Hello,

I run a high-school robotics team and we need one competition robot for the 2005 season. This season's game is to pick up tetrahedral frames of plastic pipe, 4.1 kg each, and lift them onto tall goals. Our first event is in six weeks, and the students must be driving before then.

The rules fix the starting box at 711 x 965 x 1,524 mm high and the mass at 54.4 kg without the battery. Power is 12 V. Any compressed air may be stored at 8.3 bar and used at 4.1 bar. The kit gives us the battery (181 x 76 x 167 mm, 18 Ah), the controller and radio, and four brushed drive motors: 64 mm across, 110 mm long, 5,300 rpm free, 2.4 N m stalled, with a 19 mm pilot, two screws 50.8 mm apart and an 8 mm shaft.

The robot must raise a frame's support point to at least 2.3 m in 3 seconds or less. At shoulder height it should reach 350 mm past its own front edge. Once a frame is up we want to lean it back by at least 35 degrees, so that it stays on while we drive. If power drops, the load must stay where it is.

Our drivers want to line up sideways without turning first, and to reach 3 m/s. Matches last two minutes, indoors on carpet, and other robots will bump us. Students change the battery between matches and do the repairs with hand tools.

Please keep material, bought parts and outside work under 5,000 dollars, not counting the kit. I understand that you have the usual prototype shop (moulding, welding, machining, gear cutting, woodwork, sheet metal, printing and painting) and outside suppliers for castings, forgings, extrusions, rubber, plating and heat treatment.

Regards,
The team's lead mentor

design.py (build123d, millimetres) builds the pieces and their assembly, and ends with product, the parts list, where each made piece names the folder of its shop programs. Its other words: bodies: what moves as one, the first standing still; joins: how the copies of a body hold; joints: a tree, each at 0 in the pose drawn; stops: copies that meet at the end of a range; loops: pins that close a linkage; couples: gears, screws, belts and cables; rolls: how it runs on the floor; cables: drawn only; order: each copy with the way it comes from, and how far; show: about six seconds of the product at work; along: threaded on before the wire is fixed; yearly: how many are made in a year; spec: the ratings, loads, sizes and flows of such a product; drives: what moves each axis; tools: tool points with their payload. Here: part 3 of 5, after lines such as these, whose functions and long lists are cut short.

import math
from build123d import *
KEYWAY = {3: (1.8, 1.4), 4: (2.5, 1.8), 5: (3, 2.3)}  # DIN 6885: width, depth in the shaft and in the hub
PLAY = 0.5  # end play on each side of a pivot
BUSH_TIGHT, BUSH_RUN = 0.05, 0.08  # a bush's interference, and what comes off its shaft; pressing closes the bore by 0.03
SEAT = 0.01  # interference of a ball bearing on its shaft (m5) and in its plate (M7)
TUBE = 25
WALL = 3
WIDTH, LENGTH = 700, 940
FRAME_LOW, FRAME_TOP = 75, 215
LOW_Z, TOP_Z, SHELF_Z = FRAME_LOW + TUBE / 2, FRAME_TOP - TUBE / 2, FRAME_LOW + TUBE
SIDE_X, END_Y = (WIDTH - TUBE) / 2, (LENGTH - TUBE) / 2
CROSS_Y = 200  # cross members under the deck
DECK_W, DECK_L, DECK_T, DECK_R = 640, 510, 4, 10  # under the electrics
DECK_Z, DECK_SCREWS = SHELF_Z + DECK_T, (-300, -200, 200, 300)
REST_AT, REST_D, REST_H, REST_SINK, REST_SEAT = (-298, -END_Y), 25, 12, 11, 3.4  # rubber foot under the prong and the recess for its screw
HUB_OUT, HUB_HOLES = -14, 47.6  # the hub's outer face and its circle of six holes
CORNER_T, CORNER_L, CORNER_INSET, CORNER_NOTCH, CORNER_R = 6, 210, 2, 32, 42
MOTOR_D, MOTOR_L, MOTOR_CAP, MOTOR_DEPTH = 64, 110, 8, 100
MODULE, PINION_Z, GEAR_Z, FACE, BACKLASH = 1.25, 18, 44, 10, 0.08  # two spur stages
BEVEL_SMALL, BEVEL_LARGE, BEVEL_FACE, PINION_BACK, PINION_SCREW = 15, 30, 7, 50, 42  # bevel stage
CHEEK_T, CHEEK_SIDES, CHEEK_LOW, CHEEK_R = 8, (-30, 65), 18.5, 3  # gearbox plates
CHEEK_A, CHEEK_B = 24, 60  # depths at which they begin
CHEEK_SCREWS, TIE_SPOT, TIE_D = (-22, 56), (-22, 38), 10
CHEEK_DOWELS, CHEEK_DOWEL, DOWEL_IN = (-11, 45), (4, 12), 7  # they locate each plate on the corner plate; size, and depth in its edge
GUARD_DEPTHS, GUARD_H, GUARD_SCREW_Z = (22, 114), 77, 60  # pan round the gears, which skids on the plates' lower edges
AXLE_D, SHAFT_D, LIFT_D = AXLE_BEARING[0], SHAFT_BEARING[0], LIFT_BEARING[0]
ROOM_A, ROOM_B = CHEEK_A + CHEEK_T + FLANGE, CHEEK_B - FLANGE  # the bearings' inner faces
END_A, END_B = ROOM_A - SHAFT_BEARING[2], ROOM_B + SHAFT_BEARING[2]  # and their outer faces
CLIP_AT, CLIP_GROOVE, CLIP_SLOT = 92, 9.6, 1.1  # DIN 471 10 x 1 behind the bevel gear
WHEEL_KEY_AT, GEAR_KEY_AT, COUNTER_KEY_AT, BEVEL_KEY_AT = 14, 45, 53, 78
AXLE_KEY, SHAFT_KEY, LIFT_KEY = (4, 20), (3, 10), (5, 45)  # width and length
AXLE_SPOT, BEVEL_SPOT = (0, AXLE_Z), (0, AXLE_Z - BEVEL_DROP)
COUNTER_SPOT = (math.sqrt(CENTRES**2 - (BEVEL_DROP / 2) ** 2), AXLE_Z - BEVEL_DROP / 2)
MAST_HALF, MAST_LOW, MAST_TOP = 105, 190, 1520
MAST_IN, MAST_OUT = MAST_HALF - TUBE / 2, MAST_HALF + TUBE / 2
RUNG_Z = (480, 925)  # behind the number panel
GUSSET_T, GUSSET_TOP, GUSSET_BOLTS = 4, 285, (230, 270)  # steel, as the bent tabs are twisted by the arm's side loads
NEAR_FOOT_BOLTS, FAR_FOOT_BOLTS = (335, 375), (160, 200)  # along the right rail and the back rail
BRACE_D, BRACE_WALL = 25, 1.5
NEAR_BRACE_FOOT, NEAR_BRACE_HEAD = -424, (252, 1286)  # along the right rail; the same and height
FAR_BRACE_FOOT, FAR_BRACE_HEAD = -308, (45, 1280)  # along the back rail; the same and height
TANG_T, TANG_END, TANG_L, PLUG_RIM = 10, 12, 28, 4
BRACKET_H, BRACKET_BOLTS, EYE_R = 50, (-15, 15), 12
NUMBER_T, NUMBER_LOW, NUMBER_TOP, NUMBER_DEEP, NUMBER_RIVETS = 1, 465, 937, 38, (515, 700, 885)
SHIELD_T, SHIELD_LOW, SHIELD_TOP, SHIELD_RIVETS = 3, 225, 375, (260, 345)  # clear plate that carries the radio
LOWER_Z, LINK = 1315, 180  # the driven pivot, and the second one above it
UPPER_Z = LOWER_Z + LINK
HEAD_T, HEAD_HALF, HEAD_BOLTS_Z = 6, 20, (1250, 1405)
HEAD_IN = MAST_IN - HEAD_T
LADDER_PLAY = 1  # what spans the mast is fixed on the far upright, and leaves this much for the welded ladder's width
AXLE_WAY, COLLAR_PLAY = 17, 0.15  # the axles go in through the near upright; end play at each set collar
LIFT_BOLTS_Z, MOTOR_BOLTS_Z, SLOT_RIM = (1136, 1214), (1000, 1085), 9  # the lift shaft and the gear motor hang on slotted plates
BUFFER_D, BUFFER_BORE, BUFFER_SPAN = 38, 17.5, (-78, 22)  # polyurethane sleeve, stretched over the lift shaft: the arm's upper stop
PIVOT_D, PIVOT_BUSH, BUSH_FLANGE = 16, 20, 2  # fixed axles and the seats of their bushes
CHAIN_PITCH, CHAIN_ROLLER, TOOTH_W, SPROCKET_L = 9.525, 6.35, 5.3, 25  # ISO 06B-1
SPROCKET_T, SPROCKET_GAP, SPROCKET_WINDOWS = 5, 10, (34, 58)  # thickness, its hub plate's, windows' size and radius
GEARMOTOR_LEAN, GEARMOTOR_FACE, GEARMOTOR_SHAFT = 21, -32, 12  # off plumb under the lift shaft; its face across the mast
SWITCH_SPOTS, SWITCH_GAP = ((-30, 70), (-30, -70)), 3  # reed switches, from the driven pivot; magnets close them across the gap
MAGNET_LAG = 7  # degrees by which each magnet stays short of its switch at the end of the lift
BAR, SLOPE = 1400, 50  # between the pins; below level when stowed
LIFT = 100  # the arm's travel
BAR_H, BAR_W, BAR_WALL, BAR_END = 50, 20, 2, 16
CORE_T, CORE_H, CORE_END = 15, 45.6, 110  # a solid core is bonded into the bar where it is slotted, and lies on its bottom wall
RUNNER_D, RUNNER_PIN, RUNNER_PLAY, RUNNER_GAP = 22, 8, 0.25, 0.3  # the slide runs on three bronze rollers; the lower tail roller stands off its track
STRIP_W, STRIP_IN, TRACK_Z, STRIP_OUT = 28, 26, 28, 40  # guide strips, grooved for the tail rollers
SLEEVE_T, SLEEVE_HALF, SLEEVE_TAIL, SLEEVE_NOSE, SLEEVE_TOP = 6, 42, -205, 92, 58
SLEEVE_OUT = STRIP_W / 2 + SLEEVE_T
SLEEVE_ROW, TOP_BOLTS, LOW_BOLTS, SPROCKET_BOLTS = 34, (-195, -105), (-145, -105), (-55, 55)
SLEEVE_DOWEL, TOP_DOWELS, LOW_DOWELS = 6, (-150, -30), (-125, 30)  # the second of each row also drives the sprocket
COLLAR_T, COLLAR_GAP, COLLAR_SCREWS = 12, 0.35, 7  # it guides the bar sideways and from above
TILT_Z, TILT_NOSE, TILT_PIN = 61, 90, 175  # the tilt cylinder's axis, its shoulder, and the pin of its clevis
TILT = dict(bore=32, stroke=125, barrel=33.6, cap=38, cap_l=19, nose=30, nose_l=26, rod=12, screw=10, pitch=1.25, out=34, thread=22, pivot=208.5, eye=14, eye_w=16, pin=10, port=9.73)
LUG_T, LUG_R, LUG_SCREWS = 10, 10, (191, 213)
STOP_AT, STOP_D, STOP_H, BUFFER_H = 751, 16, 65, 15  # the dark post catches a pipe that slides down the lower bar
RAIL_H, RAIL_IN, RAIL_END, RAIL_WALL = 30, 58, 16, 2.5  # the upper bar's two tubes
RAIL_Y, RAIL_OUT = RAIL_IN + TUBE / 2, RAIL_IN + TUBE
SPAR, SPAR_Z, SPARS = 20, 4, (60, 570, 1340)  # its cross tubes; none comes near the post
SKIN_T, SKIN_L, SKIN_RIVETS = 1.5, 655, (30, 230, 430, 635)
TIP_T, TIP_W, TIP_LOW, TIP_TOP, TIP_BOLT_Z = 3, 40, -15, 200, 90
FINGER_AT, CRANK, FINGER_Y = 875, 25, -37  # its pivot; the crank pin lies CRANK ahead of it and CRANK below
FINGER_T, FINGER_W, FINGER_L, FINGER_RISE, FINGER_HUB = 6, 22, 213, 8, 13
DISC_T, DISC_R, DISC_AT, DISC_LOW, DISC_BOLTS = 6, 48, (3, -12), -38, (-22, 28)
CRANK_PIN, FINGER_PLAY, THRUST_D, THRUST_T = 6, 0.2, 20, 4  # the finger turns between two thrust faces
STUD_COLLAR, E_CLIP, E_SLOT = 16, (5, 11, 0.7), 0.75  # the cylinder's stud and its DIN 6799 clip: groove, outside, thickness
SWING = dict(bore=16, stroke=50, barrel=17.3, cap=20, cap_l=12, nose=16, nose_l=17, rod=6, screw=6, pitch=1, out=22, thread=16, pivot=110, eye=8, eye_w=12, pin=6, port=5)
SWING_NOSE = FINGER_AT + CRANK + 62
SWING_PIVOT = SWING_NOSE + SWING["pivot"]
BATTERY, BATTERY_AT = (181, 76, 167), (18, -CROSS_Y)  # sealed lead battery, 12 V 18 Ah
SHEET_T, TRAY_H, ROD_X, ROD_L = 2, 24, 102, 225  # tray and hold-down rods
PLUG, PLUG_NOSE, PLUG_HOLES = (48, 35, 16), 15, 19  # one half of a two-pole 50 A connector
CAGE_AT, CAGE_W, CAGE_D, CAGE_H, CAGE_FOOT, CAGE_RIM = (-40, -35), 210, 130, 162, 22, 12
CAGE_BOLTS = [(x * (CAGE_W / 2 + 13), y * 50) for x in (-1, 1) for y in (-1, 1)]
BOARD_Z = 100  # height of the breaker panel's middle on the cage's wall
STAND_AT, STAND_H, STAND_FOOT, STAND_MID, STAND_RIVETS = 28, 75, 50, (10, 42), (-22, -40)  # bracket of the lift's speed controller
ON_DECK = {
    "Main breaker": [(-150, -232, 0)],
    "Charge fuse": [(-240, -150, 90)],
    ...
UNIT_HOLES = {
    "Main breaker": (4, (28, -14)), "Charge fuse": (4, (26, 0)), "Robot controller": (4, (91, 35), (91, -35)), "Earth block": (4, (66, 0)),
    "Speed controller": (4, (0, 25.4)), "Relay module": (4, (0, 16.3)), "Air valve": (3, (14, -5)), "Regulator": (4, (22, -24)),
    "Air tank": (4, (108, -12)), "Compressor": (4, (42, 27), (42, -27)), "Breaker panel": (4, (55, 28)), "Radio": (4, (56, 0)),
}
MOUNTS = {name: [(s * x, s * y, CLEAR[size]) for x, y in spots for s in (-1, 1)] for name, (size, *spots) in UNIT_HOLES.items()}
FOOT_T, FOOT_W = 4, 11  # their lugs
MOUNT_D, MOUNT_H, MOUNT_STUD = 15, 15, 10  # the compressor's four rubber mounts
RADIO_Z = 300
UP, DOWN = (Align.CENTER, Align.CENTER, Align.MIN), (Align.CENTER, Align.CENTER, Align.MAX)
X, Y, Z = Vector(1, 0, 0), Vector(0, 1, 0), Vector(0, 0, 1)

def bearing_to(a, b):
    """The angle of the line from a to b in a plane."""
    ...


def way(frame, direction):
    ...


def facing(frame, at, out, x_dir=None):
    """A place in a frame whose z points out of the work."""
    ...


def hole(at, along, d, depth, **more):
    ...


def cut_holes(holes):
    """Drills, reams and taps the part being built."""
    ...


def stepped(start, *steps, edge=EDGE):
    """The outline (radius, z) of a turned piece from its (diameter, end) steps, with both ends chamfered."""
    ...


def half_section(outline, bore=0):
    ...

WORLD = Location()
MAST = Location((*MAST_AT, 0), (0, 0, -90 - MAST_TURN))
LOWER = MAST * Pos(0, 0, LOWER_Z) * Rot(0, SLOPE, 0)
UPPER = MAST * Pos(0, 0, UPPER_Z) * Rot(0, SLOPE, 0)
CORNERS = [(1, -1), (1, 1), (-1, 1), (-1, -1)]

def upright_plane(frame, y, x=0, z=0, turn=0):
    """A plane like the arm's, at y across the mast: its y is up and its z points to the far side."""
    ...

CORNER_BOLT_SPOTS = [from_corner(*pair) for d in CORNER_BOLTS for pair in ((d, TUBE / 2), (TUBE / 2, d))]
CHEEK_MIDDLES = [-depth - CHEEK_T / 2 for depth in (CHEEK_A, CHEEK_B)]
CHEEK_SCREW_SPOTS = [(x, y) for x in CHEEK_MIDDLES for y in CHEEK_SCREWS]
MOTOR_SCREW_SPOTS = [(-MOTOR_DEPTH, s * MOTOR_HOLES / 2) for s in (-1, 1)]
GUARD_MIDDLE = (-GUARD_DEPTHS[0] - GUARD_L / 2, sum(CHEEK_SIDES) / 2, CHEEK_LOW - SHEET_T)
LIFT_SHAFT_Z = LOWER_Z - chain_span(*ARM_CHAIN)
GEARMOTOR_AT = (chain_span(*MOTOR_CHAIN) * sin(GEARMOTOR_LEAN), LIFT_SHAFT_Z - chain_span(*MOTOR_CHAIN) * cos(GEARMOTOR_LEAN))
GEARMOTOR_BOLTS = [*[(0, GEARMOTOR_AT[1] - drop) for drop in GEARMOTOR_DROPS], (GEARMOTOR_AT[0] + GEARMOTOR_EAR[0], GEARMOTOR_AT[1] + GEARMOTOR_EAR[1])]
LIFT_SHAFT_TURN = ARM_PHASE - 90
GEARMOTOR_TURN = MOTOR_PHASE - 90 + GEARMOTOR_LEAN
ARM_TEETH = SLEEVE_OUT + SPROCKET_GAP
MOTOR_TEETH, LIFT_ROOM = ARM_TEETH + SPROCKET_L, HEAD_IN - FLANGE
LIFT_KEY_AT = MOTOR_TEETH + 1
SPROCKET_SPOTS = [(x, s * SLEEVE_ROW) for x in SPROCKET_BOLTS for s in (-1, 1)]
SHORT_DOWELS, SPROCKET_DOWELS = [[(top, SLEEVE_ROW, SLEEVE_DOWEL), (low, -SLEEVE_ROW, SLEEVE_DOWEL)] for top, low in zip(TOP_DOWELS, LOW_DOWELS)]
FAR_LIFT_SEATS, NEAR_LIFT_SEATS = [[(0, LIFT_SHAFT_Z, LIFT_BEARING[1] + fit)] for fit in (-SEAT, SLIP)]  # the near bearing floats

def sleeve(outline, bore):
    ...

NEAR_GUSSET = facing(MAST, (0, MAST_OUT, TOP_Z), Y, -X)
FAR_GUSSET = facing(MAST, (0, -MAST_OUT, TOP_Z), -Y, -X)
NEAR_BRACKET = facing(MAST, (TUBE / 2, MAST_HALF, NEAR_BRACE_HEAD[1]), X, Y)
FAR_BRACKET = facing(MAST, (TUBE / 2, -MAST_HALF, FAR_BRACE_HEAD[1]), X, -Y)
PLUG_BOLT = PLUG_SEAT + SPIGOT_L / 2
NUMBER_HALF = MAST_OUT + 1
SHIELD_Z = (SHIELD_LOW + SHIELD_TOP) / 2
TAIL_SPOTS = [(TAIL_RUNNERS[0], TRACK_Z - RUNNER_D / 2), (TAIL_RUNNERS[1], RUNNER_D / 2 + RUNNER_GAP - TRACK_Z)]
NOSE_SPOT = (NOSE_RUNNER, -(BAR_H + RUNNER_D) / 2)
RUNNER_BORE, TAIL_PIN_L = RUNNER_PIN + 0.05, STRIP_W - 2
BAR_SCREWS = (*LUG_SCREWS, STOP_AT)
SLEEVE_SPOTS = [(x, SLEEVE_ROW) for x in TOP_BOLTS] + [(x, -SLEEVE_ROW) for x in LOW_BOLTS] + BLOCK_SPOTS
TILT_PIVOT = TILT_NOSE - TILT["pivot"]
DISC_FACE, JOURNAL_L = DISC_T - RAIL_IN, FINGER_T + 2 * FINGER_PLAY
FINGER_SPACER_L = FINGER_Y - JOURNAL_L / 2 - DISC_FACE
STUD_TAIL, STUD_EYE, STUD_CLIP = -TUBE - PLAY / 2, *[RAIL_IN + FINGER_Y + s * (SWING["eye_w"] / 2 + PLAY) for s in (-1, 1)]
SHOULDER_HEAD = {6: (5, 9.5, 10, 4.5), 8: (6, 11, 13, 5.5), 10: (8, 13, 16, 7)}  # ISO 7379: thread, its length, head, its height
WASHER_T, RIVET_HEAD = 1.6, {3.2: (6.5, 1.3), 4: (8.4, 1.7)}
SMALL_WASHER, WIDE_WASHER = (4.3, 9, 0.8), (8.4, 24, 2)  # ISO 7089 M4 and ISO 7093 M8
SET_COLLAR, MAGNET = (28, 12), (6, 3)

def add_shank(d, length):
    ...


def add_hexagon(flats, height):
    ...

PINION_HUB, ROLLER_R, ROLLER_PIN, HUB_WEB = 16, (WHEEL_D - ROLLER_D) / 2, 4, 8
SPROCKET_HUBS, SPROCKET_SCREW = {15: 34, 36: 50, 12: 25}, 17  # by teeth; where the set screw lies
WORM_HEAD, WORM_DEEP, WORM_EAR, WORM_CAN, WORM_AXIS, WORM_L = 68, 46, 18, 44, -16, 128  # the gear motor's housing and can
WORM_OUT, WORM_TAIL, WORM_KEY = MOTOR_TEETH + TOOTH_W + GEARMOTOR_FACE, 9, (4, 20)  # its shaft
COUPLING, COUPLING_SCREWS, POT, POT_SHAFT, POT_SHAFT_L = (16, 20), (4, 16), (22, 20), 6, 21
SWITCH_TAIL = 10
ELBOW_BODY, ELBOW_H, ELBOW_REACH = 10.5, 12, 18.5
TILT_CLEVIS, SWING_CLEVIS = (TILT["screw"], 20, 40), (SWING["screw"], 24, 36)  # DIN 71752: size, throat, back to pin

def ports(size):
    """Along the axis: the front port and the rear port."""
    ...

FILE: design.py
def make_clevis(d, throat, back):
    """Its pin runs along y through the origin; the rod comes from -z."""
    with BuildPart() as clevis:
        with Locations((0, 0, 1.2 * d)):
            Box(2 * d, 2 * d, throat + 1.8 * d, align=DOWN)
        chamfer(clevis.edges().filter_by(Axis.Y).group_by(Axis.Z)[-1], d / 2)
        with Locations((0, 0, -back)):
            Cylinder(0.9 * d, back - throat, align=UP)
        with Locations((0, 0, -throat)):
            Box(3 * d, d + 0.4, 2 * throat, align=UP, mode=Mode.SUBTRACT)
        cut_holes([hole((0, -d, 0), Y, d, 2 * d), hole((0, 0, -back), Z, d, back - throat)])
    return clevis.part


def add_stud(port):
    """The hexagon and thread of a fitting."""
    add_hexagon(port + 3, 4)
    add_shank(port, 4 if port < 6 else 6)


def make_elbow(port):
    with BuildPart() as elbow:
        add_stud(port)
        Cylinder(ELBOW_BODY / 2 - 1, ELBOW_H, align=UP)
        with Locations(Plane((0, 0, ELBOW_H), z_dir=X)):
            add(sleeve(stepped(-ELBOW_BODY / 2, (ELBOW_BODY, ELBOW_REACH - 2), (8, ELBOW_REACH), edge=0.8), 0))
            Cylinder(2.1, ELBOW_REACH, align=UP, mode=Mode.SUBTRACT)
        cut_holes([hole((0, 0, ELBOW_H), -Z, 2.5, 2 * ELBOW_H)])
    return elbow.part


# ---------------------------------------------------------------- electric and air units; each is mounted on z = 0

CASES = {"Main breaker": (73, 46, 26), "Robot controller": (170, 95, 32), "Earth block": (120, 30, 16), "Speed controller": (68, 56, 20), "Relay module": (54, 40, 24),
         "Air valve": (84, 20, 28), "Regulator": (56, 36, 34), "Breaker panel": (124, 80, 18), "Radio": (100, 60, 24), "Backup pack": (87, 13, 29), "Battery": BATTERY, "Charge fuse": (40, 18, 16)}
POST_H, SIGNAL_PLUG, SOCKET_DEEP, GAUGE_PORT = 10, (3, 8, 14), 6, 9.73
EXHAUST_PORT, EXHAUSTS = 5, (0, 26)  # M5, on top of each valve
CONTACT_TIGHT = 0.04  # how far a plug spreads its socket
MAIN_WIRE, MOTOR_WIRE, SMALL_WIRE, SIGNAL_WIRE, AIR_MAIN, AIR_LINE = 7, 4, 2.5, 2.5, 6, 4  # outside diameters
TANK_D, TANK_L, TANK_Z, TANK_BOSSES = 50, 200, 31, (-70, -15, 35)
TANK_TOP, PLUG_BLADE, GAUGE_D, FAN = TANK_Z + TANK_D / 2 + 4, (6, 26, 4), 50, (40, 12, 30)
PUMP_D, PUMP_Z, PUMP_HEAD = 64, 38, (50, 50, 104)  # the compressor's motor and head


def row(names, wire, start, step, out=Z):
    return {name: (Vector(start) + Vector(step) * k, out, wire) for k, name in enumerate(names)}


# Terminals and air ports: label -> (foot, direction, wire or tube). Those without a wire are sockets for three-pin plugs.
BRANCHES = ["drive 1", "drive 2", "drive 3", "drive 4", "lift"]
TERMINALS = {
    "Battery": row("+-", MAIN_WIRE, (-72, -25, BATTERY[2]), (144, 0, 0)),
    "Power plug": row("+-", MAIN_WIRE, (PLUG[0] / 2, -8, PLUG[2] / 2), (0, 16, 0), X),
    "Main breaker": row(["in", "out"], MAIN_WIRE, (20, 0, 26), (-40, 0, 0)),
    "Charge fuse": row(["in", "out"], MOTOR_WIRE, (-14, 0, 16), (28, 0, 0)),
    "Breaker panel": row(["feed"], MAIN_WIRE, (-62, 0, 9), X, -X) | row(["controller", "relay 1", "relay 2", *BRANCHES], MOTOR_WIRE, (-39, 40, 9), (13, 0, 0), Y),
    "Earth block": row(["feed"], MAIN_WIRE, (-50, 0, 16), X) | row(["controller", "charge", *BRANCHES[:4]], MOTOR_WIRE, (-28, 7, 16), (16, 0, 0))
    | row(["valve 1", "valve 2", "relay 1", "relay 2", "lift"], MOTOR_WIRE, (-20, -7, 16), (16, 0, 0)),
    "Robot controller": row(["backup +", "backup -", "+", "-"], SMALL_WIRE, (25, -30, 32), (15, 0, 0))
    | row([*BRANCHES[:4], "pressure", "angle", "low", "high", "lift", "radio", "relay 1", "relay 2"], None, (-72, 34, 32), (13, 0, 0)) | row(["relay 3"], None, (71, -5, 32), X),
    "Speed controller": row("+-", MOTOR_WIRE, (-28, -16, 20), (0, 32, 0)) | row(["M+", "M-"], MOTOR_WIRE, (28, -16, 20), (0, 32, 0)) | row(["signal"], None, (-28, 0, 20), X),
    "Relay module": row("+-", SMALL_WIRE, (-20, -11, 24), (0, 22, 0)) | row(["M+", "M-"], SMALL_WIRE, (20, -11, 24), (0, 22, 0)) | row(["signal"], None, (0, 0, 24), X),
    "Motor cap": row("+-", MOTOR_WIRE, (-23, -6, 0), (0, 12, 0)),
    "Gear motor case": row("+-", MOTOR_WIRE, (WORM_AXIS - WORM_CAN / 2 + 1, 24 - WORM_L, -WORM_DEEP / 2), (0, -12, 0), -X),
    "Potentiometer": row(["signal"], SIGNAL_WIRE, (0, 1 - POT[0] / 2, POT[1] - 6), X, -Y),
    "Reed switch": row(["signal"], SIGNAL_WIRE, (0, 0, 0), X),
    "Radio": row(["signal"], None, (0, -30, 12), X, -Y),
    "Backup pack": row("+-", SMALL_WIRE, (43.5, 0, 22), (0, 0, -10), X),
    "Air valve": row("+-", SMALL_WIRE, (-34, -5, 28), (0, 10, 0)) | row(["home"], SMALL_WIRE, (36, -5, 28), X) | row(["in"], AIR_MAIN, (-42, 0, 12), X, -X) | row("AB", AIR_LINE, (42, 0, 8), (0, 0, 12), X),
    "Regulator": row(["in"], AIR_MAIN, (28, 0, 17), X, X) | row(["out 1", "out 2"], AIR_MAIN, (-10, 18, 12), (28, 0, 0), Y),
    "Air tank": row(["in"], AIR_MAIN, (TANK_L / 2, 0, TANK_Z), X, X) | row(["out"], AIR_MAIN, (75, 0, TANK_Z + TANK_D / 2 - 1), X),
    "Pressure switch": row(["signal"], SIGNAL_WIRE, (0, 0, 40), X),
    "Compressor": row("+-", SMALL_WIRE, (-8, -75, PUMP_Z), (16, 0, 0), -Y) | row(["out"], AIR_MAIN, (0, 75, PUMP_HEAD[2] - 8), X, Y),
}


def terminal(name, label):
    foot, out, _ = TERMINALS[name][label]
    return facing(WORLD, foot, out, X if abs(out.X) < 0.5 else Y)


def add_terminals(name):
    """A unit's terminals with their crimped sleeves, its push-in ports, its keyed sockets and its mounting holes."""
    for label, (_, _, wire) in TERMINALS[name].items():
        with Locations(terminal(name, label)):
            if wire:
                add(sleeve(stepped(0, (wire + 4, POST_H / 2), (wire + 2, POST_H), edge=0.4), 0))
            else:
                with Locations((0, 0, -SOCKET_DEEP)):
                    add(make_signal_plug(CONTACT_TIGHT), mode=Mode.SUBTRACT)
    cut_holes([hole((x, y, 0), Z, d, foot_thickness(name)) for x, y, d in MOUNTS.get(name, ())])


def foot_thickness(name):
    """A valve is bolted through its body."""
    return CASES[name][2] if name == "Air valve" else FOOT_T


def make_signal_plug(under=0):
    with BuildPart() as plug:
        Box(SIGNAL_PLUG[0] - under, SIGNAL_PLUG[1] - under, SIGNAL_PLUG[2], align=UP)
        with Locations((SIGNAL_PLUG[0] / 2, SIGNAL_PLUG[1] / 2 - 1, 0)):
            Box(2, 1, SIGNAL_PLUG[2], align=UP)  # its key
    return plug.part


def add_case(name, corner=3):
    """A case with a lug at each mounting hole, cut back above it for the screw's head."""
    length, width, high = CASES[name]
    with BuildSketch() as outline:
        RectangleRounded(length, width, corner)
    extrude(outline.sketch, high)
    for x, y, _ in MOUNTS.get(name, ()) if foot_thickness(name) < high else ():
        out = Vector(math.copysign(FOOT_W, x), 0) if abs(x) - length / 2 > abs(y) - width / 2 else Vector(0, math.copysign(FOOT_W, y))
        for side, z, amount, mode in ((-1, 0, FOOT_T, Mode.ADD), (1, FOOT_T, high, Mode.SUBTRACT)):
            with BuildSketch(Plane.XY.offset(z)) as lug:
                SlotCenterPoint(Vector(x, y) + out * side / 2, (x, y), FOOT_W)
            extrude(lug.sketch, amount, dir=Z, mode=mode)


def make_plain_unit(name):
    with BuildPart() as unit:
        add_case(name)
        add_terminals(name)
    return unit.part


def make_battery():
    with BuildPart() as battery:
        add_case("Battery", 4)
        with BuildSketch(Plane.XY.offset(BATTERY[2] - 20)):  # the lid's seam
            Rectangle(*BATTERY[:2])
            RectangleRounded(BATTERY[0] - 1.6, BATTERY[1] - 1.6, 4, mode=Mode.SUBTRACT)
        extrude(amount=1.5, mode=Mode.SUBTRACT)
        add_terminals("Battery")
    return battery.part


def make_power_plug():
    """Its nose, at -x, laps that of a second one which is turned over, and the blade of each is pushed into the other."""
    with BuildPart() as plug:
        Box(*PLUG, align=UP)
        chamfer(plug.edges().filter_by(Axis.X), 1.5)
        with Locations((-PLUG[0] / 2, 0, PLUG[2] / 2)):
            Box(2 * PLUG_NOSE, PLUG[1], PLUG[2], align=UP, mode=Mode.SUBTRACT)
        with Locations((-(PLUG[0] + PLUG_BLADE[0]) / 2, 0, PLUG[2] / 4)):
            Box(*PLUG_BLADE)
        with Locations((PLUG_NOSE - (PLUG[0] - PLUG_BLADE[0]) / 2, 0, 3 * PLUG[2] / 4)):
            Box(PLUG_BLADE[0], PLUG_BLADE[1] - CONTACT_TIGHT, PLUG_BLADE[2] - CONTACT_TIGHT, mode=Mode.SUBTRACT)
        cut_holes([hole((0, s * PLUG_HOLES / 2, 0), Z, 3.7, PLUG[2]) for s in (-1, 1)])
        add_terminals("Power plug")
    return plug.part


def make_main_breaker():
    with BuildPart() as breaker:
        add_case("Main breaker", 8)
        with Locations((0, -12, CASES["Main breaker"][2])):
            Cylinder(5, 6, align=UP)  # the button that cuts all power
        with Locations((0, 12, CASES["Main breaker"][2])):
            Box(22, 5, 8, align=UP)  # the lever that resets it
        add_terminals("Main breaker")
    return breaker.part


def make_breaker_panel():
    with BuildPart() as panel:
        add_case("Breaker panel")
        with Locations((6.5, 0, CASES["Breaker panel"][2])), GridLocations(13, 0, 8, 1):
            Box(7, 30, 22, align=UP)  # one plug-in breaker for each branch
        add_terminals("Breaker panel")
    return panel.part


def make_charge_fuse():
    with BuildPart() as holder:
        add(make_plain_unit("Charge fuse"))
        with Locations((0, 0, CASES["Charge fuse"][2])):
            Box(19, 5, 10, align=UP)  # the blade fuse
    return holder.part


def make_speed_controller():
    size, thick, high = FAN
    with BuildPart() as controller:
        add_case("Speed controller")
        with GridLocations(size - 8, size - 8, 2, 2):
            Cylinder(2.5, high, align=UP)
        with BuildSketch(Plane.XY.offset(high)):
            RectangleRounded(size, size, 3)
            Circle(size / 2 - 1.5, mode=Mode.SUBTRACT)
            Circle(size / 4)
            with PolarLocations(size / 3, 7):
                Rectangle(size / 3 + 1, 3, rotation=20)
        extrude(amount=thick)
        add_terminals("Speed controller")
    return controller.part


def make_radio():
    length, width, thick = CASES["Radio"]
    with BuildPart() as radio:
        add_case("Radio")
        with Locations(Plane((length / 3, width / 2, thick / 2), z_dir=Y)):
            Cone(5, 3.5, 110, align=UP)  # aerial
        add_terminals("Radio")
    return radio.part


def make_air_valve():
    with BuildPart() as valve:
        add(make_plain_unit("Air valve"))
        cut_holes([hole((x, 0, CASES["Air valve"][2]), -Z, EXHAUST_PORT, EXHAUST_PORT) for x in EXHAUSTS])
    return valve.part


def make_exhaust_throttle():
    with BuildPart() as throttle:
        add_stud(EXHAUST_PORT)
        revolve(half_section(stepped(4, (7.5, 11), (6, 13), (3, 17), (6, 20))), Axis.Z)  # silencer, lock nut, needle and knob
    return throttle.part


def make_regulator():
    length, width, high = CASES["Regulator"]
    with BuildPart() as regulator:
        add_case("Regulator")
        with Locations(Plane((0, -width / 2, high / 2), z_dir=-Y)):
            add(sleeve(stepped(0, (24, 12), (30, 36), edge=2), 0))  # knob
        cut_holes([hole((0, 0, high), -Z, GAUGE_PORT, 8)])
        add_terminals("Regulator")
    return regulator.part


def make_gauge():
    with BuildPart() as gauge:
        add_stud(GAUGE_PORT)
        revolve(half_section(stepped(4, (12, 14), (GAUGE_D, 38), edge=1.5)), Axis.Z)
        cut_holes([hole((0, 0, 38), -Z, GAUGE_D - 6, 3)])
        with Locations((0, 0, 35)):
            Box(1.2, GAUGE_D / 2 - 6, 1, align=(Align.CENTER, Align.MIN, Align.MIN))  # pointer
            with PolarLocations(GAUGE_D / 2 - 6, 10, start_angle=-45, angular_range=300):
                Box(3, 0.8, 0.6, mode=Mode.SUBTRACT)
    return gauge.part


def make_pressure_switch():
    with BuildPart() as switch:
        add_stud(GAUGE_PORT)
        revolve(half_section(stepped(4, (26, 40), edge=2)), Axis.Z)
        add_terminals("Pressure switch")
    return switch.part


def make_vent_valve():
    with BuildPart() as valve:
        add_stud(GAUGE_PORT)
        revolve(half_section(stepped(4, (15, 30)), 4), Axis.Z)
        with Locations((0, -10, 17)):
            Box(26, 8, 6)  # handle
    return valve.part


def make_air_tank():
    with BuildPart() as tank:
        with Locations((0, 0, TANK_Z)):
            Cylinder(TANK_D / 2, TANK_L, rotation=(0, 90, 0))
        fillet(tank.edges().filter_by(GeomType.CIRCLE), 10)
        with GridLocations(0.6 * TANK_L, 0, 2, 1):
            Box(16, 36, TANK_Z - 10, align=UP)  # saddles
        Box(TANK_L + 28, 36, FOOT_T, align=UP)
        with Locations(*[(x, 0, TANK_Z) for x in TANK_BOSSES]):
            Cylinder(8, TANK_TOP - TANK_Z, align=UP)
        cut_holes([hole((x, 0, TANK_TOP), -Z, GAUGE_PORT, 8) for x in TANK_BOSSES])
        add_terminals("Air tank")
    return tank.part


def make_compressor():
    width, length, high = PUMP_HEAD
    with BuildPart() as pump:
        with BuildSketch():
            RectangleRounded(*[2 * v + MOUNT_D + 1 for v in UNIT_HOLES["Compressor"][1]], 6)
        extrude(amount=FOOT_T)
        Box(width, length, 12, align=UP)
        with Locations(Plane((0, -75, PUMP_Z), z_dir=Y)):
            add(sleeve(stepped(0, (PUMP_D, 95), (PUMP_D + 6, 150), edge=3), 0))
        with Locations((0, 75 - length / 2, PUMP_Z)):
            Cylinder(width / 2 - 6, high - PUMP_Z, align=UP)
        for z, thick in ((high - 28, 2), (high - 22, 2), (high - 16, 16)):  # fins and head
            with BuildSketch(Plane.XY.offset(z)):
                with Locations((0, 75 - length / 2)):
                    RectangleRounded(width, length, 6)
            extrude(amount=thick)
        with Locations((0, 75 - length / 2, high)):
            Cylinder(6, 18, align=UP)  # relief valve
        add_terminals("Compressor")
    return pump.part


# ---------------------------------------------------------------- where each copy lies, in the order of assembly

# Screws and set screws that end in a tapped hole are locked: with liquid in metal, and with a dry nylon patch where they pass plastic,
# which the liquid would craze. Neither is drawn
AT, BODIES, JOINS = {}, {"base": []}, []


def copy_at(body, name, spot):
    AT.setdefault(name, []).append(spot)
    BODIES.setdefault(body, []).append(f"{name}-{len(AT[name])}")
    return BODIES[body][-1]


def last(name, back=0):
    return f"{name}-{len(AT[name]) - back}"


def numbers(vector):
    return [round(v, 4) + 0.0 for v in Vector(vector)]


def step(copies, way_in, travel):
    return {"put": copies, "from": numbers(way_in), "travel": travel}


def round_corners(steps, *moves):
    """The last of these steps takes several straight moves, from its place outward."""
    return [*steps[:-1], {"put": steps[-1]["put"], "path": [numbers(move) for move in moves]}]


def fit(body, name, *spots, way_in=None, travel=60, join=None):
    """Places copies on a body. Each comes in along its own z unless another way is given; join is (to which copy, how)."""
    steps = []
    for spot in spots:
        copy, direction = copy_at(body, name, spot), way_in or way(spot, Z)
        if steps and steps[-1]["from"] == numbers(direction):
            steps[-1]["put"].append(copy)
        else:
            steps.append(step([copy], direction, travel))
        if join:
            JOINS.append([copy, *join])
    return steps


def fit_unit(spot, *parts, way_in=None, travel=60):
    """The parts (body, name, and a shift if any) of one bought unit go in together."""
    return [step([copy_at(body, name, math.prod(shift, start=spot)) for body, name, *shift in parts], way_in or way(spot, Z), travel)]


def in_place(body, name, spot, how):
    return [{"put": [copy_at(body, name, spot)], "in_place": how}]


def group(name, steps, way_in=Z, travel=60):
    """What is built on the bench, and the step that brings it in."""
    return [{"group": name, "steps": steps}, step([f"@{name}"], way_in, travel)]


def behind(spot, grip):
    """The far side of a stack."""
    return spot * Pos(0, 0, -grip) * Rot(180, 0, 0)


def screwed(body, screw, *spots):
    return fit(body, screw, *spots, travel=int(screw.split("x")[-1]) + 5)


def bolted(body, screw, grip, *spots):
    size = screw.split()[-1].split("x")[0]
    return screwed(body, screw, *spots) + fit(body, f"Lock nut {size}", *[behind(spot, grip) for spot in spots], travel=20)


def bolted_inside(screw, grip, *spots):
    """Screws go up through a low tube's access holes into the spots of its top face."""
    heads, size = [behind(spot, WALL) for spot in spots], screw.split()[-1].split("x")[0]
    return fit("base", screw, *heads, travel=2 * TUBE) + fit("base", f"Lock nut {size}", *[spot * Pos(0, 0, grip) for spot in spots], travel=20)


def sleeved(body, name, *spots):
    return fit(body, name, *spots, travel=TIP_W if name == "Tip sleeve" else TUBE)


def washered(body, screw, washer, *spots, thick=WASHER_T):
    return fit(body, washer, *spots, travel=10) + screwed(body, screw, *[spot * Pos(0, 0, thick) for spot in spots])


def pressed(body, d, length, into, *spots):
    """Dowels, by the ends that are struck."""
    return fit(body, f"Dowel {d}x{length:g}", *spots, travel=length + 5, join=(into, "press"))


def riveted(body, grip, *spots):
    return fit(body, f"Blind rivet, grip {grip:g}", *spots, travel=15)


def pinned(body, d, length, spot):
    """A shoulder screw and its nut."""
    return fit(body, f"Shoulder screw {d}x{length:g}", spot, travel=length + 20) + fit(body, f"Lock nut M{SHOULDER_HEAD[d][0]}", behind(spot, length), travel=20)


def keyed(body, shaft, d, key, at):
    return fit(body, f"Key {key[0]}x{key[1]}", facing(shaft, (d / 2 - KEYWAY[key[0]][0], 0, at), X, Z), travel=15)


def bearing(name, spot, plate, body, shaft):
    """Without a plate, its outer ring floats."""
    steps = fit_unit(spot, ("base", f"{name} outer ring"), (body, f"{name} inner ring"), travel=15)
    JOINS.extend([last(f"{name} {ring} ring"), seat, "press"] for ring, seat in (("outer", plate), ("inner", shaft)) if seat)
    return steps


def welded(*pairs):
    JOINS.extend([a, b, "weld"] for a, b in pairs)


def frame_steps():
    along, back = Rot(0, 0, 90), Rot(0, 0, -90)
    steps = fit("base", "Low side rail", Pos(SIDE_X, 0, LOW_Z) * along, Pos(-SIDE_X, 0, LOW_Z) * back)
    steps += fit("base", "Low end rail", Pos(0, -END_Y, LOW_Z), Pos(0, END_Y, LOW_Z))
    steps += fit("base", "Front cross member", Pos(0, -CROSS_Y, LOW_Z)) + fit("base", "Back cross member", Pos(0, CROSS_Y, LOW_Z))
    steps += fit("base", "Corner post", *[facing(WORLD, (i * SIDE_X, j * END_Y, (LOW_Z + TOP_Z) / 2), -X, Z) for i, j in CORNERS], way_in=Z, travel=100)
    steps += fit("base", "Right top rail", Pos(SIDE_X, 0, TOP_Z) * along) + fit("base", "Left top rail", Pos(-SIDE_X, 0, TOP_Z) * back)
    steps += fit("base", "Front top rail", Pos(0, -END_Y, TOP_Z)) + fit("base", "Back top rail", Pos(0, END_Y, TOP_Z))
    for low, top, posts in (("Low side rail-1", "Right top rail-1", (1, 2)), ("Low side rail-2", "Left top rail-1", (3, 4))):
        welded(*[(low, name) for name in ("Low end rail-1", "Low end rail-2", "Front cross member-1", "Back cross member-1")])
        welded((top, "Front top rail-1"), (top, "Back top rail-1"), *[(rail, f"Corner post-{k}") for k in posts for rail in (low, top)])
    return group("frame", steps) + fit("base", "Rest pad", Pos(*REST_AT, FRAME_TOP)) + bolted("base", "Button screw M5x40", TUBE + REST_SEAT, Pos(*REST_AT, FRAME_TOP + REST_SEAT))


def meshing(driver, turn, spot):
    """The turn at which a pinion at spot meshes with a gear that is turned so."""
    line = -bearing_to(driver, spot)
    return line + 180 - (0.5 - (line - turn) * GEAR_Z / 360) * 360 / PINION_Z

COUNTER_TURN = meshing(AXLE_SPOT, 0, COUNTER_SPOT)
BEVEL_TURN = meshing(COUNTER_SPOT, COUNTER_TURN, BEVEL_SPOT)
ROTOR_TURN = ((BEVEL_TURN + 90) * BEVEL_LARGE / 360 + 0.5) * 360 / BEVEL_SMALL


def drive_steps(k, drive):
    def shaft(spot, turn=0, depth=0):
        return facing(drive, (-depth, *spot), -X, Y) * Rot(0, 0, turn)

    def plate(depth, room):
        steps = fit("base", "Gearbox plate", facing(drive, (-depth - CHEEK_T, 0, 0), X, Y))
        steps += pressed("base", *CHEEK_DOWEL, last("Gearbox plate"), *[drive * Pos(-depth - CHEEK_T / 2, y, SHELF_Z - DOWEL_IN + CHEEK_DOWEL[1]) for y in CHEEK_DOWELS])
        for name, spot, body, on in (("Axle bearing", AXLE_SPOT, wheel, "Axle"), ("Shaft bearing", COUNTER_SPOT, counter, "Countershaft"), ("Shaft bearing", BEVEL_SPOT, bevel, "Bevel shaft")):
            steps += bearing(name, facing(drive, (-room, *spot), X * (depth - room)), last("Gearbox plate"), body, f"{on}-{k}")
        return steps

    wheel, counter, bevel, rotor = [f"{name} {k}" for name in ("wheel", "countershaft", "bevel shaft", "rotor")]
    out, top = way(drive, X), SHELF_Z + CORNER_T
    axle, second, first = shaft(AXLE_SPOT), shaft(COUNTER_SPOT, COUNTER_TURN), shaft(BEVEL_SPOT, BEVEL_TURN)
    steps = plate(CHEEK_B, ROOM_B) + fit(bevel, "Bevel shaft", first, way_in=out, travel=80)
    steps += group(f"countershaft {k}", fit(counter, "Countershaft", second) + keyed(counter, second, SHAFT_D, SHAFT_KEY, COUNTER_KEY_AT) + fit(counter, "Counter gear", second), out)
    steps += group(f"axle {k}", fit(wheel, "Axle", axle) + keyed(wheel, axle, AXLE_D, AXLE_KEY, GEAR_KEY_AT) + fit(wheel, "Axle gear", axle, way_in=out, travel=80), out)
    steps += fit("base", "Gearbox spacer", shaft(TIE_SPOT, 0, CHEEK_A + CHEEK_T), way_in=out) + screwed("base", "Button screw M5x16", shaft(TIE_SPOT, 0, CHEEK_B + CHEEK_T))
    steps += group(f"outer plate {k}", plate(CHEEK_A, ROOM_A), out) + screwed("base", "Button screw M5x16", behind(shaft(TIE_SPOT), -CHEEK_A))
    steps += fit(bevel, "Shim ring", first * Pos(0, 0, END_B), travel=35) + keyed(bevel, first, SHAFT_D, SHAFT_KEY, BEVEL_KEY_AT) + fit(bevel, "Bevel gear", behind(first, -MOTOR_DEPTH), way_in=-out)
    steps += fit(bevel, "Circlip", first * Pos(0, 0, CLIP_AT + 0.05), travel=15, join=(f"Bevel shaft-{k}", "snap"))
    steps += keyed(wheel, axle, AXLE_D, AXLE_KEY, WHEEL_KEY_AT) + fit_unit(axle, (wheel, "Wheel hub"), (wheel, "Wheel rollers"), way_in=out)
    steps += washered(wheel, "Button screw M6x12", "Large washer M6", behind(axle, -HUB_OUT))

    motor = drive * Pos(-MOTOR_DEPTH, 0, top)
    pinion = drive * Pos(-MOTOR_DEPTH, 0, BEVEL_SPOT[1]) * Rot(0, 0, ROTOR_TURN)
    lid = fit("base", "Corner plate", drive * Pos(0, 0, SHELF_Z))
    lid += fit_unit(motor, ("base", "Motor case"), ("base", "Motor cap", Pos(0, 0, MOTOR_L)), (rotor, "Motor shaft", Rot(0, 0, ROTOR_TURN)))
    lid += screwed("base", "Cap screw M5x12", *[facing(drive, (*spot, SHELF_Z), -Z) for spot in MOTOR_SCREW_SPOTS])
    lid += fit(rotor, "Bevel pinion", pinion, way_in=-Z) + fit(rotor, "Set screw M4x4", facing(pinion, (-PINION_HUB / 2, 0, PINION_SCREW), -X), travel=10)
    steps += group(f"motor plate {k}", lid, Z, 100) + screwed("base", "Cap screw M4x16", *[drive * Pos(*spot, top) for spot in CHEEK_SCREW_SPOTS])
    steps += fit("base", "Gear guard", drive * Pos(GUARD_MIDDLE) * Rot(0, 0, 180), way_in=-Z, travel=GUARD_H + 5)
    steps += screwed("base", "Button screw M4x10", *[facing(drive, (x, y + s * SHEET_T, GUARD_SCREW_Z), Y * s) for y, s in zip(CHEEK_SIDES, (-1, 1)) for x in CHEEK_MIDDLES])
    bolts = bolted_inside("Cap screw M6x20", CORNER_T, *[drive * Pos(*spot, SHELF_Z) for spot in CORNER_BOLT_SPOTS])
    return round_corners(group(f"drive unit {k}", steps), out * -40, Z * 250) + round_corners(bolts, Z * 20, out * -50, Z * 150)


def mounted(name, spot, sheet):
    """A bought unit, bolted through its lugs and a sheet, and the plugs of its signal leads."""
    lugs, foot = [spot * Pos(x, y, 0) for x, y, _ in MOUNTS[name]], foot_thickness(name)
    if name == "Compressor":
        under = [behind(lug, sheet) for lug in lugs]
        steps = fit("base", "Rubber mount", *lugs, travel=20) + fit("base", "Washer M4", *under, travel=10) + fit("base", "Lock nut M4", *[at * Pos(0, 0, SMALL_WASHER[2]) for at in under], travel=20)
        return steps + fit("base", name, spot * Pos(0, 0, MOUNT_H)) + fit("base", "Lock nut M4", *[lug * Pos(0, 0, MOUNT_H + foot) for lug in lugs], travel=10)
    screw = f"Cap screw M{UNIT_HOLES[name][0]}x{40 if foot > FOOT_T else 16 if sheet > SHEET_T else 12}"
    steps = fit("base", name, spot) + bolted("base", screw, foot + sheet, *[lug * Pos(0, 0, foot) for lug in lugs])
    plugs = [spot * terminal(name, label) * Pos(0, 0, -SOCKET_DEEP) for label, (_, _, wire) in TERMINALS[name].items() if not wire]
    return steps + fit("base", "Signal plug", *plugs, join=(last(name), "press"))


def deck_steps():
    steps = fit("base", "Deck", Pos(0, 0, SHELF_Z))
    cage = fit("base", "Cage", Pos(CAGE_AT[0] - CAGE_W / 2 - CAGE_FOOT, CAGE_AT[1], DECK_Z))
    cage += mounted("Breaker panel", facing(WORLD, (CAGE_AT[0] + CAGE_W / 2, CAGE_AT[1], DECK_Z + BOARD_Z), X, Y), SHEET_T)
    for name, spots in ON_DECK.items():
        for x, y, turn in spots:
            steps += mounted(name, Location((x, y, DECK_Z), (0, 0, turn)), DECK_T)
        if name == "Robot controller":
            steps += group("cage", cage, Z, 80) + bolted("base", "Cap screw M4x12", DECK_T + SHEET_T, *[Pos(CAGE_AT[0] + x, CAGE_AT[1] + y, DECK_Z + SHEET_T) for x, y in CAGE_BOLTS])
    bosses = [AT["Air tank"][0] * Pos(x, 0, TANK_TOP) for x in TANK_BOSSES]
    steps += fit("base", "Gauge", AT["Regulator"][0] * Pos(0, 0, CASES["Regulator"][2]), bosses[0]) + fit("base", "Vent valve", bosses[1]) + fit("base", "Pressure switch", bosses[2])
    steps += fit("base", "Exhaust throttle", *[valve * Pos(x, 0, CASES["Air valve"][2]) for valve in AT["Air valve"] for x in EXHAUSTS])
    return group("deck", steps, Z, 250) + bolted_inside("Cap screw M4x16", DECK_T, *[Pos(x, s * CROSS_Y, SHELF_Z) for x in DECK_SCREWS for s in (-1, 1)])


AHEAD, NEAR = way(MAST, X), way(MAST, Y)
STAND = MAST * Pos(0, STAND_AT, RUNG_Z[1] + TUBE / 2) * Rot(0, 0, 90)


def on_upright(side, z, out=0):
    """On the outer face of the near (1) or far (-1) upright."""
    return facing(MAST, (0, side * (MAST_OUT + out), z), Y * side)


def on_front(side, z, out):
    return facing(MAST, (TUBE / 2 + out, side * MAST_HALF, z), X)


def mast_steps():
    ladder = fit("base", "Near upright", facing(MAST, (0, MAST_HALF, 0), -X, Z))
    ladder += fit("base", "Low rung", MAST * Pos(0, 0, RUNG_Z[0]) * Rot(0, 0, 90), way_in=-NEAR) + fit("base", "Top rung", MAST * Pos(0, 0, RUNG_Z[1]) * Rot(0, 0, 90), way_in=-NEAR)
    ladder += fit("base", "Far upright", facing(MAST, (0, -MAST_HALF, 0), -X, Z), way_in=-NEAR)
    welded(*[(upright, rung) for upright in ("Near upright-1", "Far upright-1") for rung in ("Low rung-1", "Top rung-1")])
    steps = group("ladder", ladder)
    for side, name, gusset, bracket, z in ((1, "Near", NEAR_GUSSET, NEAR_BRACKET, NEAR_BRACE_HEAD[1]), (-1, "Far", FAR_GUSSET, FAR_BRACKET, FAR_BRACE_HEAD[1])):
        steps += sleeved("base", "Tube sleeve", *[behind(on_upright(side, z), TUBE) for z in GUSSET_BOLTS], *[behind(on_front(side, z + dz, 0), TUBE) for dz in BRACKET_BOLTS])
        steps += fit("base", f"{name} gusset", gusset) + bolted("base", "Button screw M6x40", TUBE + GUSSET_T, *[on_upright(side, z, GUSSET_T) for z in GUSSET_BOLTS])
        steps += fit("base", f"{name} bracket", bracket) + bolted("base", "Button screw M6x40", TUBE + GUSSET_T, *[on_front(side, z + dz, GUSSET_T) for dz in BRACKET_BOLTS])
    stand = fit("base", "Controller bracket", STAND) + mounted("Speed controller", facing(STAND, (0, -STAND_MID[0], STAND_MID[1]), X, -Y), SHEET_T)
    steps += group("lift controller", stand) + riveted("base", WALL + SHEET_T, *[STAND * Pos(x, 0, SHEET_T) for x in STAND_RIVETS])
    shield = fit("base", "Radio plate", facing(MAST, (TUBE / 2, 0, SHIELD_Z), X, Y)) + mounted("Radio", facing(MAST, (TUBE / 2, 0, RADIO_Z), -X, -Y), SHIELD_T)
    steps += group("radio", shield, AHEAD) + riveted("base", WALL + SHIELD_T, *[on_front(side, z, SHIELD_T) for side in (1, -1) for z in SHIELD_RIVETS])
    steps += fit("base", "Number panel", facing(MAST, (TUBE / 2 - NUMBER_DEEP, NUMBER_HALF, NUMBER_TOP), Y, X), way_in=AHEAD)
    steps += riveted("base", WALL + NUMBER_T, *[on_front(side, z, NUMBER_T) for side in (1, -1) for z in NUMBER_RIVETS])
    feet = [facing(WORLD, (WIDTH / 2, y, TOP_Z), X) for y in NEAR_FOOT_BOLTS] + [facing(WORLD, (x, LENGTH / 2, TOP_Z), Y) for x in FAR_FOOT_BOLTS]
    return group("mast", steps, Z, 200) + sleeved("base", "Tube sleeve", *feet) + bolted("base", "Button screw M6x40", TUBE + GUSSET_T, *feet)


def brace_steps(name, place, span):
    ends = place, behind(place, -span)
    steps = fit("base", name, place)
    for end in ends:
        steps += fit("base", "Brace plug", end, way_in=way(end, -Z)) + bolted("base", "Button screw M5x35", BRACE_D, facing(end, (BRACE_D / 2, 0, PLUG_BOLT), X))
    steps = group(name.lower(), steps, Z, 100)
    steps[-1]["turn"] = {"at": numbers(place.position), "axis": numbers(way(place, Z).cross(Z).normalized()), "angle": 6}
    foot = facing(ends[0], (TANG_T / 2 + TUBE, 0, 0), X)
    steps += sleeved("base", "Tube sleeve", foot) + bolted("base", "Button screw M6x45", TUBE + TANG_T, foot)
    return steps + bolted("base", "Button screw M6x25", TANG_T + GUSSET_T, facing(ends[1], (TANG_T / 2, 0, 0), X))


def flank(frame, y, x=0, z=0):
    """On the near (y > 0) or far flank of the arm, facing out."""
    return facing(frame, (x, y, z), Y * math.copysign(1, y), X)


def cylinder_steps(name, barrel, rod, spot, way_in=None):
    return fit_unit(spot, (barrel, f"{name} barrel"), (rod, f"{name} rod"), way_in=way_in, travel=80)


def clevis_steps(name, size, rod, spot, pin, nut):
    return fit(rod, f"Thin nut {nut}", behind(spot, size[2] - pin), way_in=way(spot, Z), travel=30) + fit(rod, f"{name} clevis", spot * Pos(0, 0, pin), travel=30)


TILT_FRAME = facing(LOWER, (TILT_NOSE, 0, TILT_Z), X, -Z)
SWING_FRAME = facing(UPPER, (SWING_NOSE, FINGER_Y, 0), -X, Z)
MAGNET_SPOTS = [Vector(spot).rotate(Axis.Z, SLOPE - lift) for spot, lift in zip(SWITCH_SPOTS, (-MAGNET_LAG, LIFT + MAGNET_LAG))]


def lower_arm_steps():
    def far(y, spots):
        return [flank(LOWER, -y, *spot[:2]) for spot in spots]

    out, up, sprocket = way(LOWER, X), way(LOWER, Z), ARM_TEETH + SPROCKET_T
    steps = fit("lower bar", "Lower bar", LOWER) + fit("lower bar", "Short pin bush", *[flank(LOWER, s * BAR_W / 2, BAR) for s in (1, -1)], travel=15, join=("Lower bar-1", "press"))
    steps += fit("lower bar", "Bar core", upright_plane(LOWER, CORE_T / 2), way_in=-out, travel=340, join=("Lower bar-1", "glue"))
    steps += fit("sleeve", "Sleeve collar", facing(LOWER, (SLEEVE_NOSE, 0, 0), X, Y), way_in=-out, travel=340)
    for k, (spot, side) in enumerate(zip(TAIL_SPOTS, (1, -1)), 1):
        steps += fit(f"tail roller {k}", "Tail roller", upright_plane(LOWER, 0, *spot), way_in=up * side, travel=30)
        steps += pressed("lower bar", RUNNER_PIN, TAIL_PIN_L, "Lower bar-1", *far(TAIL_PIN_L / 2, [spot]))
    steps += fit("sleeve", "Guide strip", LOWER) + screwed("sleeve", "Cap screw M4x25", *[facing(LOWER, (SLEEVE_NOSE + COLLAR_T, s * COLLAR_SCREWS, SLEEVE_ROW), X) for s in (1, -1)])
    steps += fit("sleeve", "Short guide strip", LOWER * Rot(180, 0, 0))
    for side, y in ((1, SLEEVE_OUT), (-1, -STRIP_W / 2)):
        steps += fit("sleeve", "Sleeve plate", upright_plane(LOWER, y), way_in=NEAR * side)
    steps += fit("sleeve", "Short pivot bush", flank(LOWER, SLEEVE_OUT), travel=15, join=("Sleeve plate-1", "press"))
    steps += fit("sleeve", "Sprocket hub", upright_plane(LOWER, -SLEEVE_OUT)) + fit("sleeve", "Arm sprocket", upright_plane(LOWER, -ARM_TEETH))
    steps += fit("sleeve", "Sprocket bush", flank(LOWER, -sprocket), travel=30, join=("Arm sprocket-1", "press"))
    for strip, short, long in zip(("Guide strip-1", "Short guide strip-1"), far(SLEEVE_OUT, SHORT_DOWELS), far(sprocket, SPROCKET_DOWELS)):
        steps += pressed("sleeve", SLEEVE_DOWEL, 2 * SLEEVE_OUT, strip, short) + pressed("sleeve", SLEEVE_DOWEL, sprocket + SLEEVE_OUT, strip, long)
    steps += fit("nose roller", "Nose roller", upright_plane(LOWER, 0, *NOSE_SPOT), way_in=-up, travel=30) + pressed("sleeve", RUNNER_PIN, 2 * SLEEVE_OUT, "Sleeve plate-1", flank(LOWER, SLEEVE_OUT, *NOSE_SPOT))
    steps += fit("sleeve", "Stop block", LOWER, way_in=-up, travel=30) + bolted("sleeve", "Button screw M5x50", 2 * SLEEVE_OUT, *far(SLEEVE_OUT, SLEEVE_SPOTS))
    steps += bolted("sleeve", "Cap screw M5x65", sprocket + SLEEVE_OUT, *far(sprocket, SPROCKET_SPOTS))
    steps += fit("sleeve", "Magnet", *far(sprocket, map(tuple, MAGNET_SPOTS)), join=("Arm sprocket-1", "glue"))
    steps += cylinder_steps("Tilt", "sleeve", "lower bar", TILT_FRAME, up)
    steps += fit("sleeve", "Eye spacer", *[flank(LOWER, s * (TILT["eye_w"] / 2 + PLAY), TILT_PIVOT, TILT_Z) for s in (1, -1)], way_in=up, travel=30)
    steps += pinned("sleeve", TILT["pin"], 2 * SLEEVE_OUT, flank(LOWER, -SLEEVE_OUT, TILT_PIVOT, TILT_Z))
    steps += clevis_steps("Tilt", TILT_CLEVIS, "lower bar", TILT_FRAME, TILT_PIN - TILT_NOSE, "M10x1.25") + fit("lower bar", "Tilt lug", upright_plane(LOWER, LUG_T / 2), way_in=out)
    steps += fit("lower bar", "Stop post", LOWER * Pos(STOP_AT, 0, BAR_H / 2)) + fit("lower bar", "Bump stop", LOWER * Pos(STOP_AT, 0, BAR_H / 2 + STOP_H))
    steps += fit("lower bar", "Cap screw M5x12", *[facing(LOWER, (x, 0, BAR_H / 2 - BAR_WALL), -Z) for x in BAR_SCREWS], travel=BAR_H + 15)
    steps += pinned("lower bar", TILT["screw"], 2 * TILT["screw"], flank(LOWER, -TILT["screw"], TILT_PIN, TILT_Z))
    return steps + fit("sleeve", "Tilt elbow", *[facing(TILT_FRAME, (0, TILT["cap"] / 2, z), Y, Z * s) for z, s in zip(ports(TILT), (-1, 1))], travel=15)


def upper_arm_steps():
    ladder = fit("upper bar", "Far arm rail", UPPER * Pos(0, -RAIL_Y, 0))
    ladder += fit("upper bar", "Arm spar", *[UPPER * Pos(x, 0, SPAR_Z) * Rot(0, 0, 90) for x in SPARS], way_in=NEAR) + fit("upper bar", "Near arm rail", UPPER * Pos(0, RAIL_Y, 0), way_in=NEAR)
    steps = group("arm ladder", ladder)
    for side, rail in ((1, "Near arm rail-1"), (-1, "Far arm rail-1")):
        welded(*[(rail, f"Arm spar-{k + 1}") for k in range(len(SPARS))])
        steps += fit("upper bar", "Long pivot bush", flank(UPPER, side * RAIL_OUT), travel=35, join=(rail, "press"))
        steps += fit("upper bar", "Long pin bush", facing(UPPER, (BAR, side * RAIL_IN, 0), -Y * side), travel=35, join=(rail, "press"))
    steps += fit("upper bar", "Arm skin", UPPER * Pos(SKIN_L / 2, 0, RAIL_H / 2))
    steps += riveted("upper bar", RAIL_WALL + SKIN_T, *[UPPER * Pos(x, s * RAIL_Y, RAIL_H / 2 + SKIN_T) for x in SKIN_RIVETS for s in (1, -1)])

    def inside(y, x, z=0):
        return facing(UPPER, (x, y, z), Y, X)

    hub, pivot, stud = upright_plane(UPPER, FINGER_Y + FINGER_T / 2, FINGER_AT, CRANK), inside(DISC_FACE, FINGER_AT, CRANK), inside(-RAIL_IN, SWING_PIVOT)
    steps += fit("upper bar", "Finger plate", upright_plane(UPPER, DISC_FACE, FINGER_AT, CRANK), way_in=NEAR)
    steps += sleeved("upper bar", "Rail sleeve", *[flank(UPPER, -RAIL_OUT, FINGER_AT + x) for x in DISC_BOLTS])
    steps += bolted("upper bar", "Button screw M5x40", DISC_T + TUBE, *[inside(DISC_FACE, FINGER_AT + x) for x in DISC_BOLTS])
    steps += fit("upper bar", "Swing stud", stud, travel=30) + washered("upper bar", "Button screw M6x12", "Large washer M6", behind(stud, -STUD_TAIL))
    steps += fit("upper bar", "Finger spacer", pivot, travel=20)
    finger = fit("finger", "Finger", hub) + fit("finger", "Finger grip", hub * Pos(-FINGER_L, FINGER_RISE, FINGER_T / 2), way_in=way(UPPER, -X), travel=100, join=("Finger-1", "press"))
    swing = cylinder_steps("Swing", "swing barrel", "swing rod", SWING_FRAME) + clevis_steps("Swing", SWING_CLEVIS, "swing rod", SWING_FRAME, SWING_NOSE - FINGER_AT - CRANK, "M6")
    swing += fit("swing barrel", "Swing elbow", *[facing(SWING_FRAME, (0, SWING["cap"] / 2, z), Y, Vector(-lean, 0, -1)) for z, lean in zip(ports(SWING), (0.2, 0))], travel=15)
    finger += group("swing cylinder", swing, way(UPPER, X)) + pinned("swing rod", CRANK_PIN, 2 * CRANK_PIN, flank(UPPER, FINGER_Y - CRANK_PIN, FINGER_AT + CRANK))
    steps += group("finger", finger, NEAR, 25) + fit("upper bar", "Finger pin", pivot * Pos(0, 0, FINGER_SPACER_L), travel=15)
    stack = FINGER_SPACER_L + JOURNAL_L + THRUST_T
    steps += fit("upper bar", "Large washer M6", behind(pivot, DISC_T), travel=10) + bolted("upper bar", "Button screw M6x40", stack + DISC_T + WASHER_T, pivot * Pos(0, 0, stack))
    clip = stud * Pos(0, 0, STUD_CLIP + (E_SLOT - E_CLIP[2]) / 2) * Rot(0, 0, 90)
    return steps + fit("upper bar", "E-clip", clip, way_in=way(clip, -X), travel=15, join=("Swing stud-1", "snap"))


LIFT_FRAME = upright_plane(MAST, 0, 0, LIFT_SHAFT_Z, LIFT_SHAFT_TURN)
GEARMOTOR_FRAME = upright_plane(MAST, GEARMOTOR_FACE, *GEARMOTOR_AT)


def plate_bolts(side, heights, slotted=True):
    """Through an upright and the plate on its inner face; a washer bridges each slot."""
    heads = [on_upright(side, z) for z in heights]
    if not slotted:
        return sleeved("base", "Tube sleeve", *heads) + bolted("base", "Button screw M6x40", TUBE + HEAD_T, *heads)
    steps = sleeved("base", "Tube sleeve", *heads) + screwed("base", "Button screw M6x45", *heads)
    for name, grip in (("Washer M6", TUBE + HEAD_T), ("Lock nut M6", TUBE + HEAD_T + WASHER_T)):
        steps += round_corners(fit("base", name, *[behind(head, grip) for head in heads]), NEAR * -15 * side, AHEAD * -60)
    return steps


def sprocket_steps(body, name, spot, bore, way_in=None):
    return fit(body, name, spot, way_in=way_in, travel=70) + fit(body, "Set screw M5x6", facing(spot, (-bore / 2 - 6, 0, SPROCKET_SCREW), -X), travel=25)


def lift_shaft_steps():
    def plate(name, side, y, room, tight):
        seat = facing(MAST, (0, side * room, LIFT_SHAFT_Z), -Y * side)
        return group(name.lower(), fit("base", name, upright_plane(MAST, y)) + bearing("Lift bearing", seat, tight and last(name), "lift shaft", "Lift shaft-1"), NEAR * side, 20)

    steps = fit("lift shaft", "Lift shaft", LIFT_FRAME) + fit("lift shaft", "Stop sleeve", LIFT_FRAME * Pos(0, 0, BUFFER_SPAN[0]), way_in=NEAR, travel=120, join=("Lift shaft-1", "press"))
    steps += keyed("lift shaft", LIFT_FRAME, LIFT_D, LIFT_KEY, LIFT_KEY_AT)
    for name, z in (("Sprocket 15", ARM_TEETH), ("Sprocket 36", MOTOR_TEETH)):
        steps += sprocket_steps("lift shaft", name, LIFT_FRAME * Pos(0, 0, z), LIFT_D + SEAT)
    steps += fit("lift shaft", "Lift spacer", LIFT_FRAME * Pos(0, 0, MOTOR_TEETH + SPROCKET_L))
    steps += plate("Far lift plate", -1, -HEAD_IN, LIFT_ROOM, True) + plate("Near lift plate", 1, MAST_IN, LIFT_ROOM - LADDER_PLAY, False)
    return group("lift shaft", steps, AHEAD, 120) + plate_bolts(-1, LIFT_BOLTS_Z) + plate_bolts(1, LIFT_BOLTS_Z)


def gear_motor_steps():
    shaft = GEARMOTOR_FRAME * Rot(0, 0, GEARMOTOR_TURN)
    coupling = shaft * Pos(0, 0, WORM_OUT + 1)
    steps = fit_unit(GEARMOTOR_FRAME, ("base", "Gear motor case"), ("gear motor shaft", "Gear motor shaft", Rot(0, 0, GEARMOTOR_TURN)))
    steps += keyed("gear motor shaft", shaft, GEARMOTOR_SHAFT, WORM_KEY, WORM_OUT - SPROCKET_L / 2)
    steps += sprocket_steps("gear motor shaft", "Sprocket 12", behind(shaft, -WORM_OUT), GEARMOTOR_SHAFT, -NEAR) + fit("gear motor shaft", "Coupling", coupling)
    steps += fit("base", "Standoff", *[flank(MAST, GEARMOTOR_FACE, *spot) for spot in GEARMOTOR_BOLTS]) + fit("base", "Motor plate", upright_plane(MAST, -HEAD_IN))
    steps += screwed("base", "Countersunk screw M6x70", *[flank(MAST, -MAST_IN, *spot) for spot in GEARMOTOR_BOLTS])
    steps += fit_unit(upright_plane(MAST, -MAST_IN, *GEARMOTOR_AT), ("base", "Potentiometer"), ("gear motor shaft", "Potentiometer shaft"), travel=30)
    steps += fit("gear motor shaft", "Set screw M4x5", *[facing(coupling, (COUPLING[0] / 2, 0, z), X) for z in COUPLING_SCREWS], travel=10)
    return group("gear motor", steps, AHEAD, 120) + plate_bolts(-1, MOTOR_BOLTS_Z)


def head_steps():
    """Each unit is bolted in on its own, and each bar hangs on its axle as soon as it is offered up."""
    def axle(z):
        steps = fit("base", "Shoulder axle", upright_plane(MAST, 0, 0, z), way_in=NEAR, travel=2 * MAST_OUT)
        steps += sleeved("base", "Axle sleeve", on_upright(-1, z)) + washered("base", "Button screw M8x40", "Washer M8", on_upright(-1, z))
        return steps + washered("base", "Button screw M8x16", "Large washer M8", on_upright(1, z, LADDER_PLAY), thick=WIDE_WASHER[2])

    far = fit("base", "Far head plate", upright_plane(MAST, -HEAD_IN)) + fit("base", "Reed switch", *[flank(MAST, -MAST_IN - SWITCH_TAIL, x, LOWER_Z + z) for x, z in SWITCH_SPOTS], travel=70)
    far += fit("base", "Thin nut M8x1", *[facing(MAST, (x, y, LOWER_Z + z), out) for y, out in ((-MAST_IN, -Y), (-HEAD_IN, Y)) for x, z in SWITCH_SPOTS])
    steps = group("far plate", far, NEAR, 30) + plate_bolts(-1, HEAD_BOLTS_Z, False)
    steps += fit("base", "Near head plate", upright_plane(MAST, MAST_IN), travel=30) + plate_bolts(1, HEAD_BOLTS_Z, False)
    steps += lift_shaft_steps() + gear_motor_steps() + group("lower arm", lower_arm_steps(), Z, 400)
    flanges = -ARM_TEETH - SPROCKET_T - BUSH_FLANGE - COLLAR_PLAY, SLEEVE_OUT + BUSH_FLANGE + COLLAR_PLAY + SET_COLLAR[1]
    collars = [upright_plane(MAST, y, 0, LOWER_Z, 180) for y in flanges]
    steps += fit("base", "Set collar", *collars, way_in=-AHEAD, travel=120) + axle(LOWER_Z)
    steps += fit("base", "Set screw M6x6", *[facing(spot, ((SET_COLLAR[0] - BUSH_RUN) / 2, 0, SET_COLLAR[1] / 2), X) for spot in collars], travel=10)
    steps += group("upper arm", upper_arm_steps(), Z, 100) + axle(UPPER_Z)
    # The lift shaft's plates are slid down to tighten the arm chain, and then the motor plate for its own
    steps += in_place("base", "Arm chain", upright_plane(MAST, -ARM_TEETH - TOOTH_W / 2, 0, LOWER_Z, -90), "opened")
    return steps + in_place("base", "Motor chain", upright_plane(MAST, -MOTOR_TEETH - TOOTH_W / 2, 0, LIFT_SHAFT_Z, GEARMOTOR_LEAN - 90), "opened")
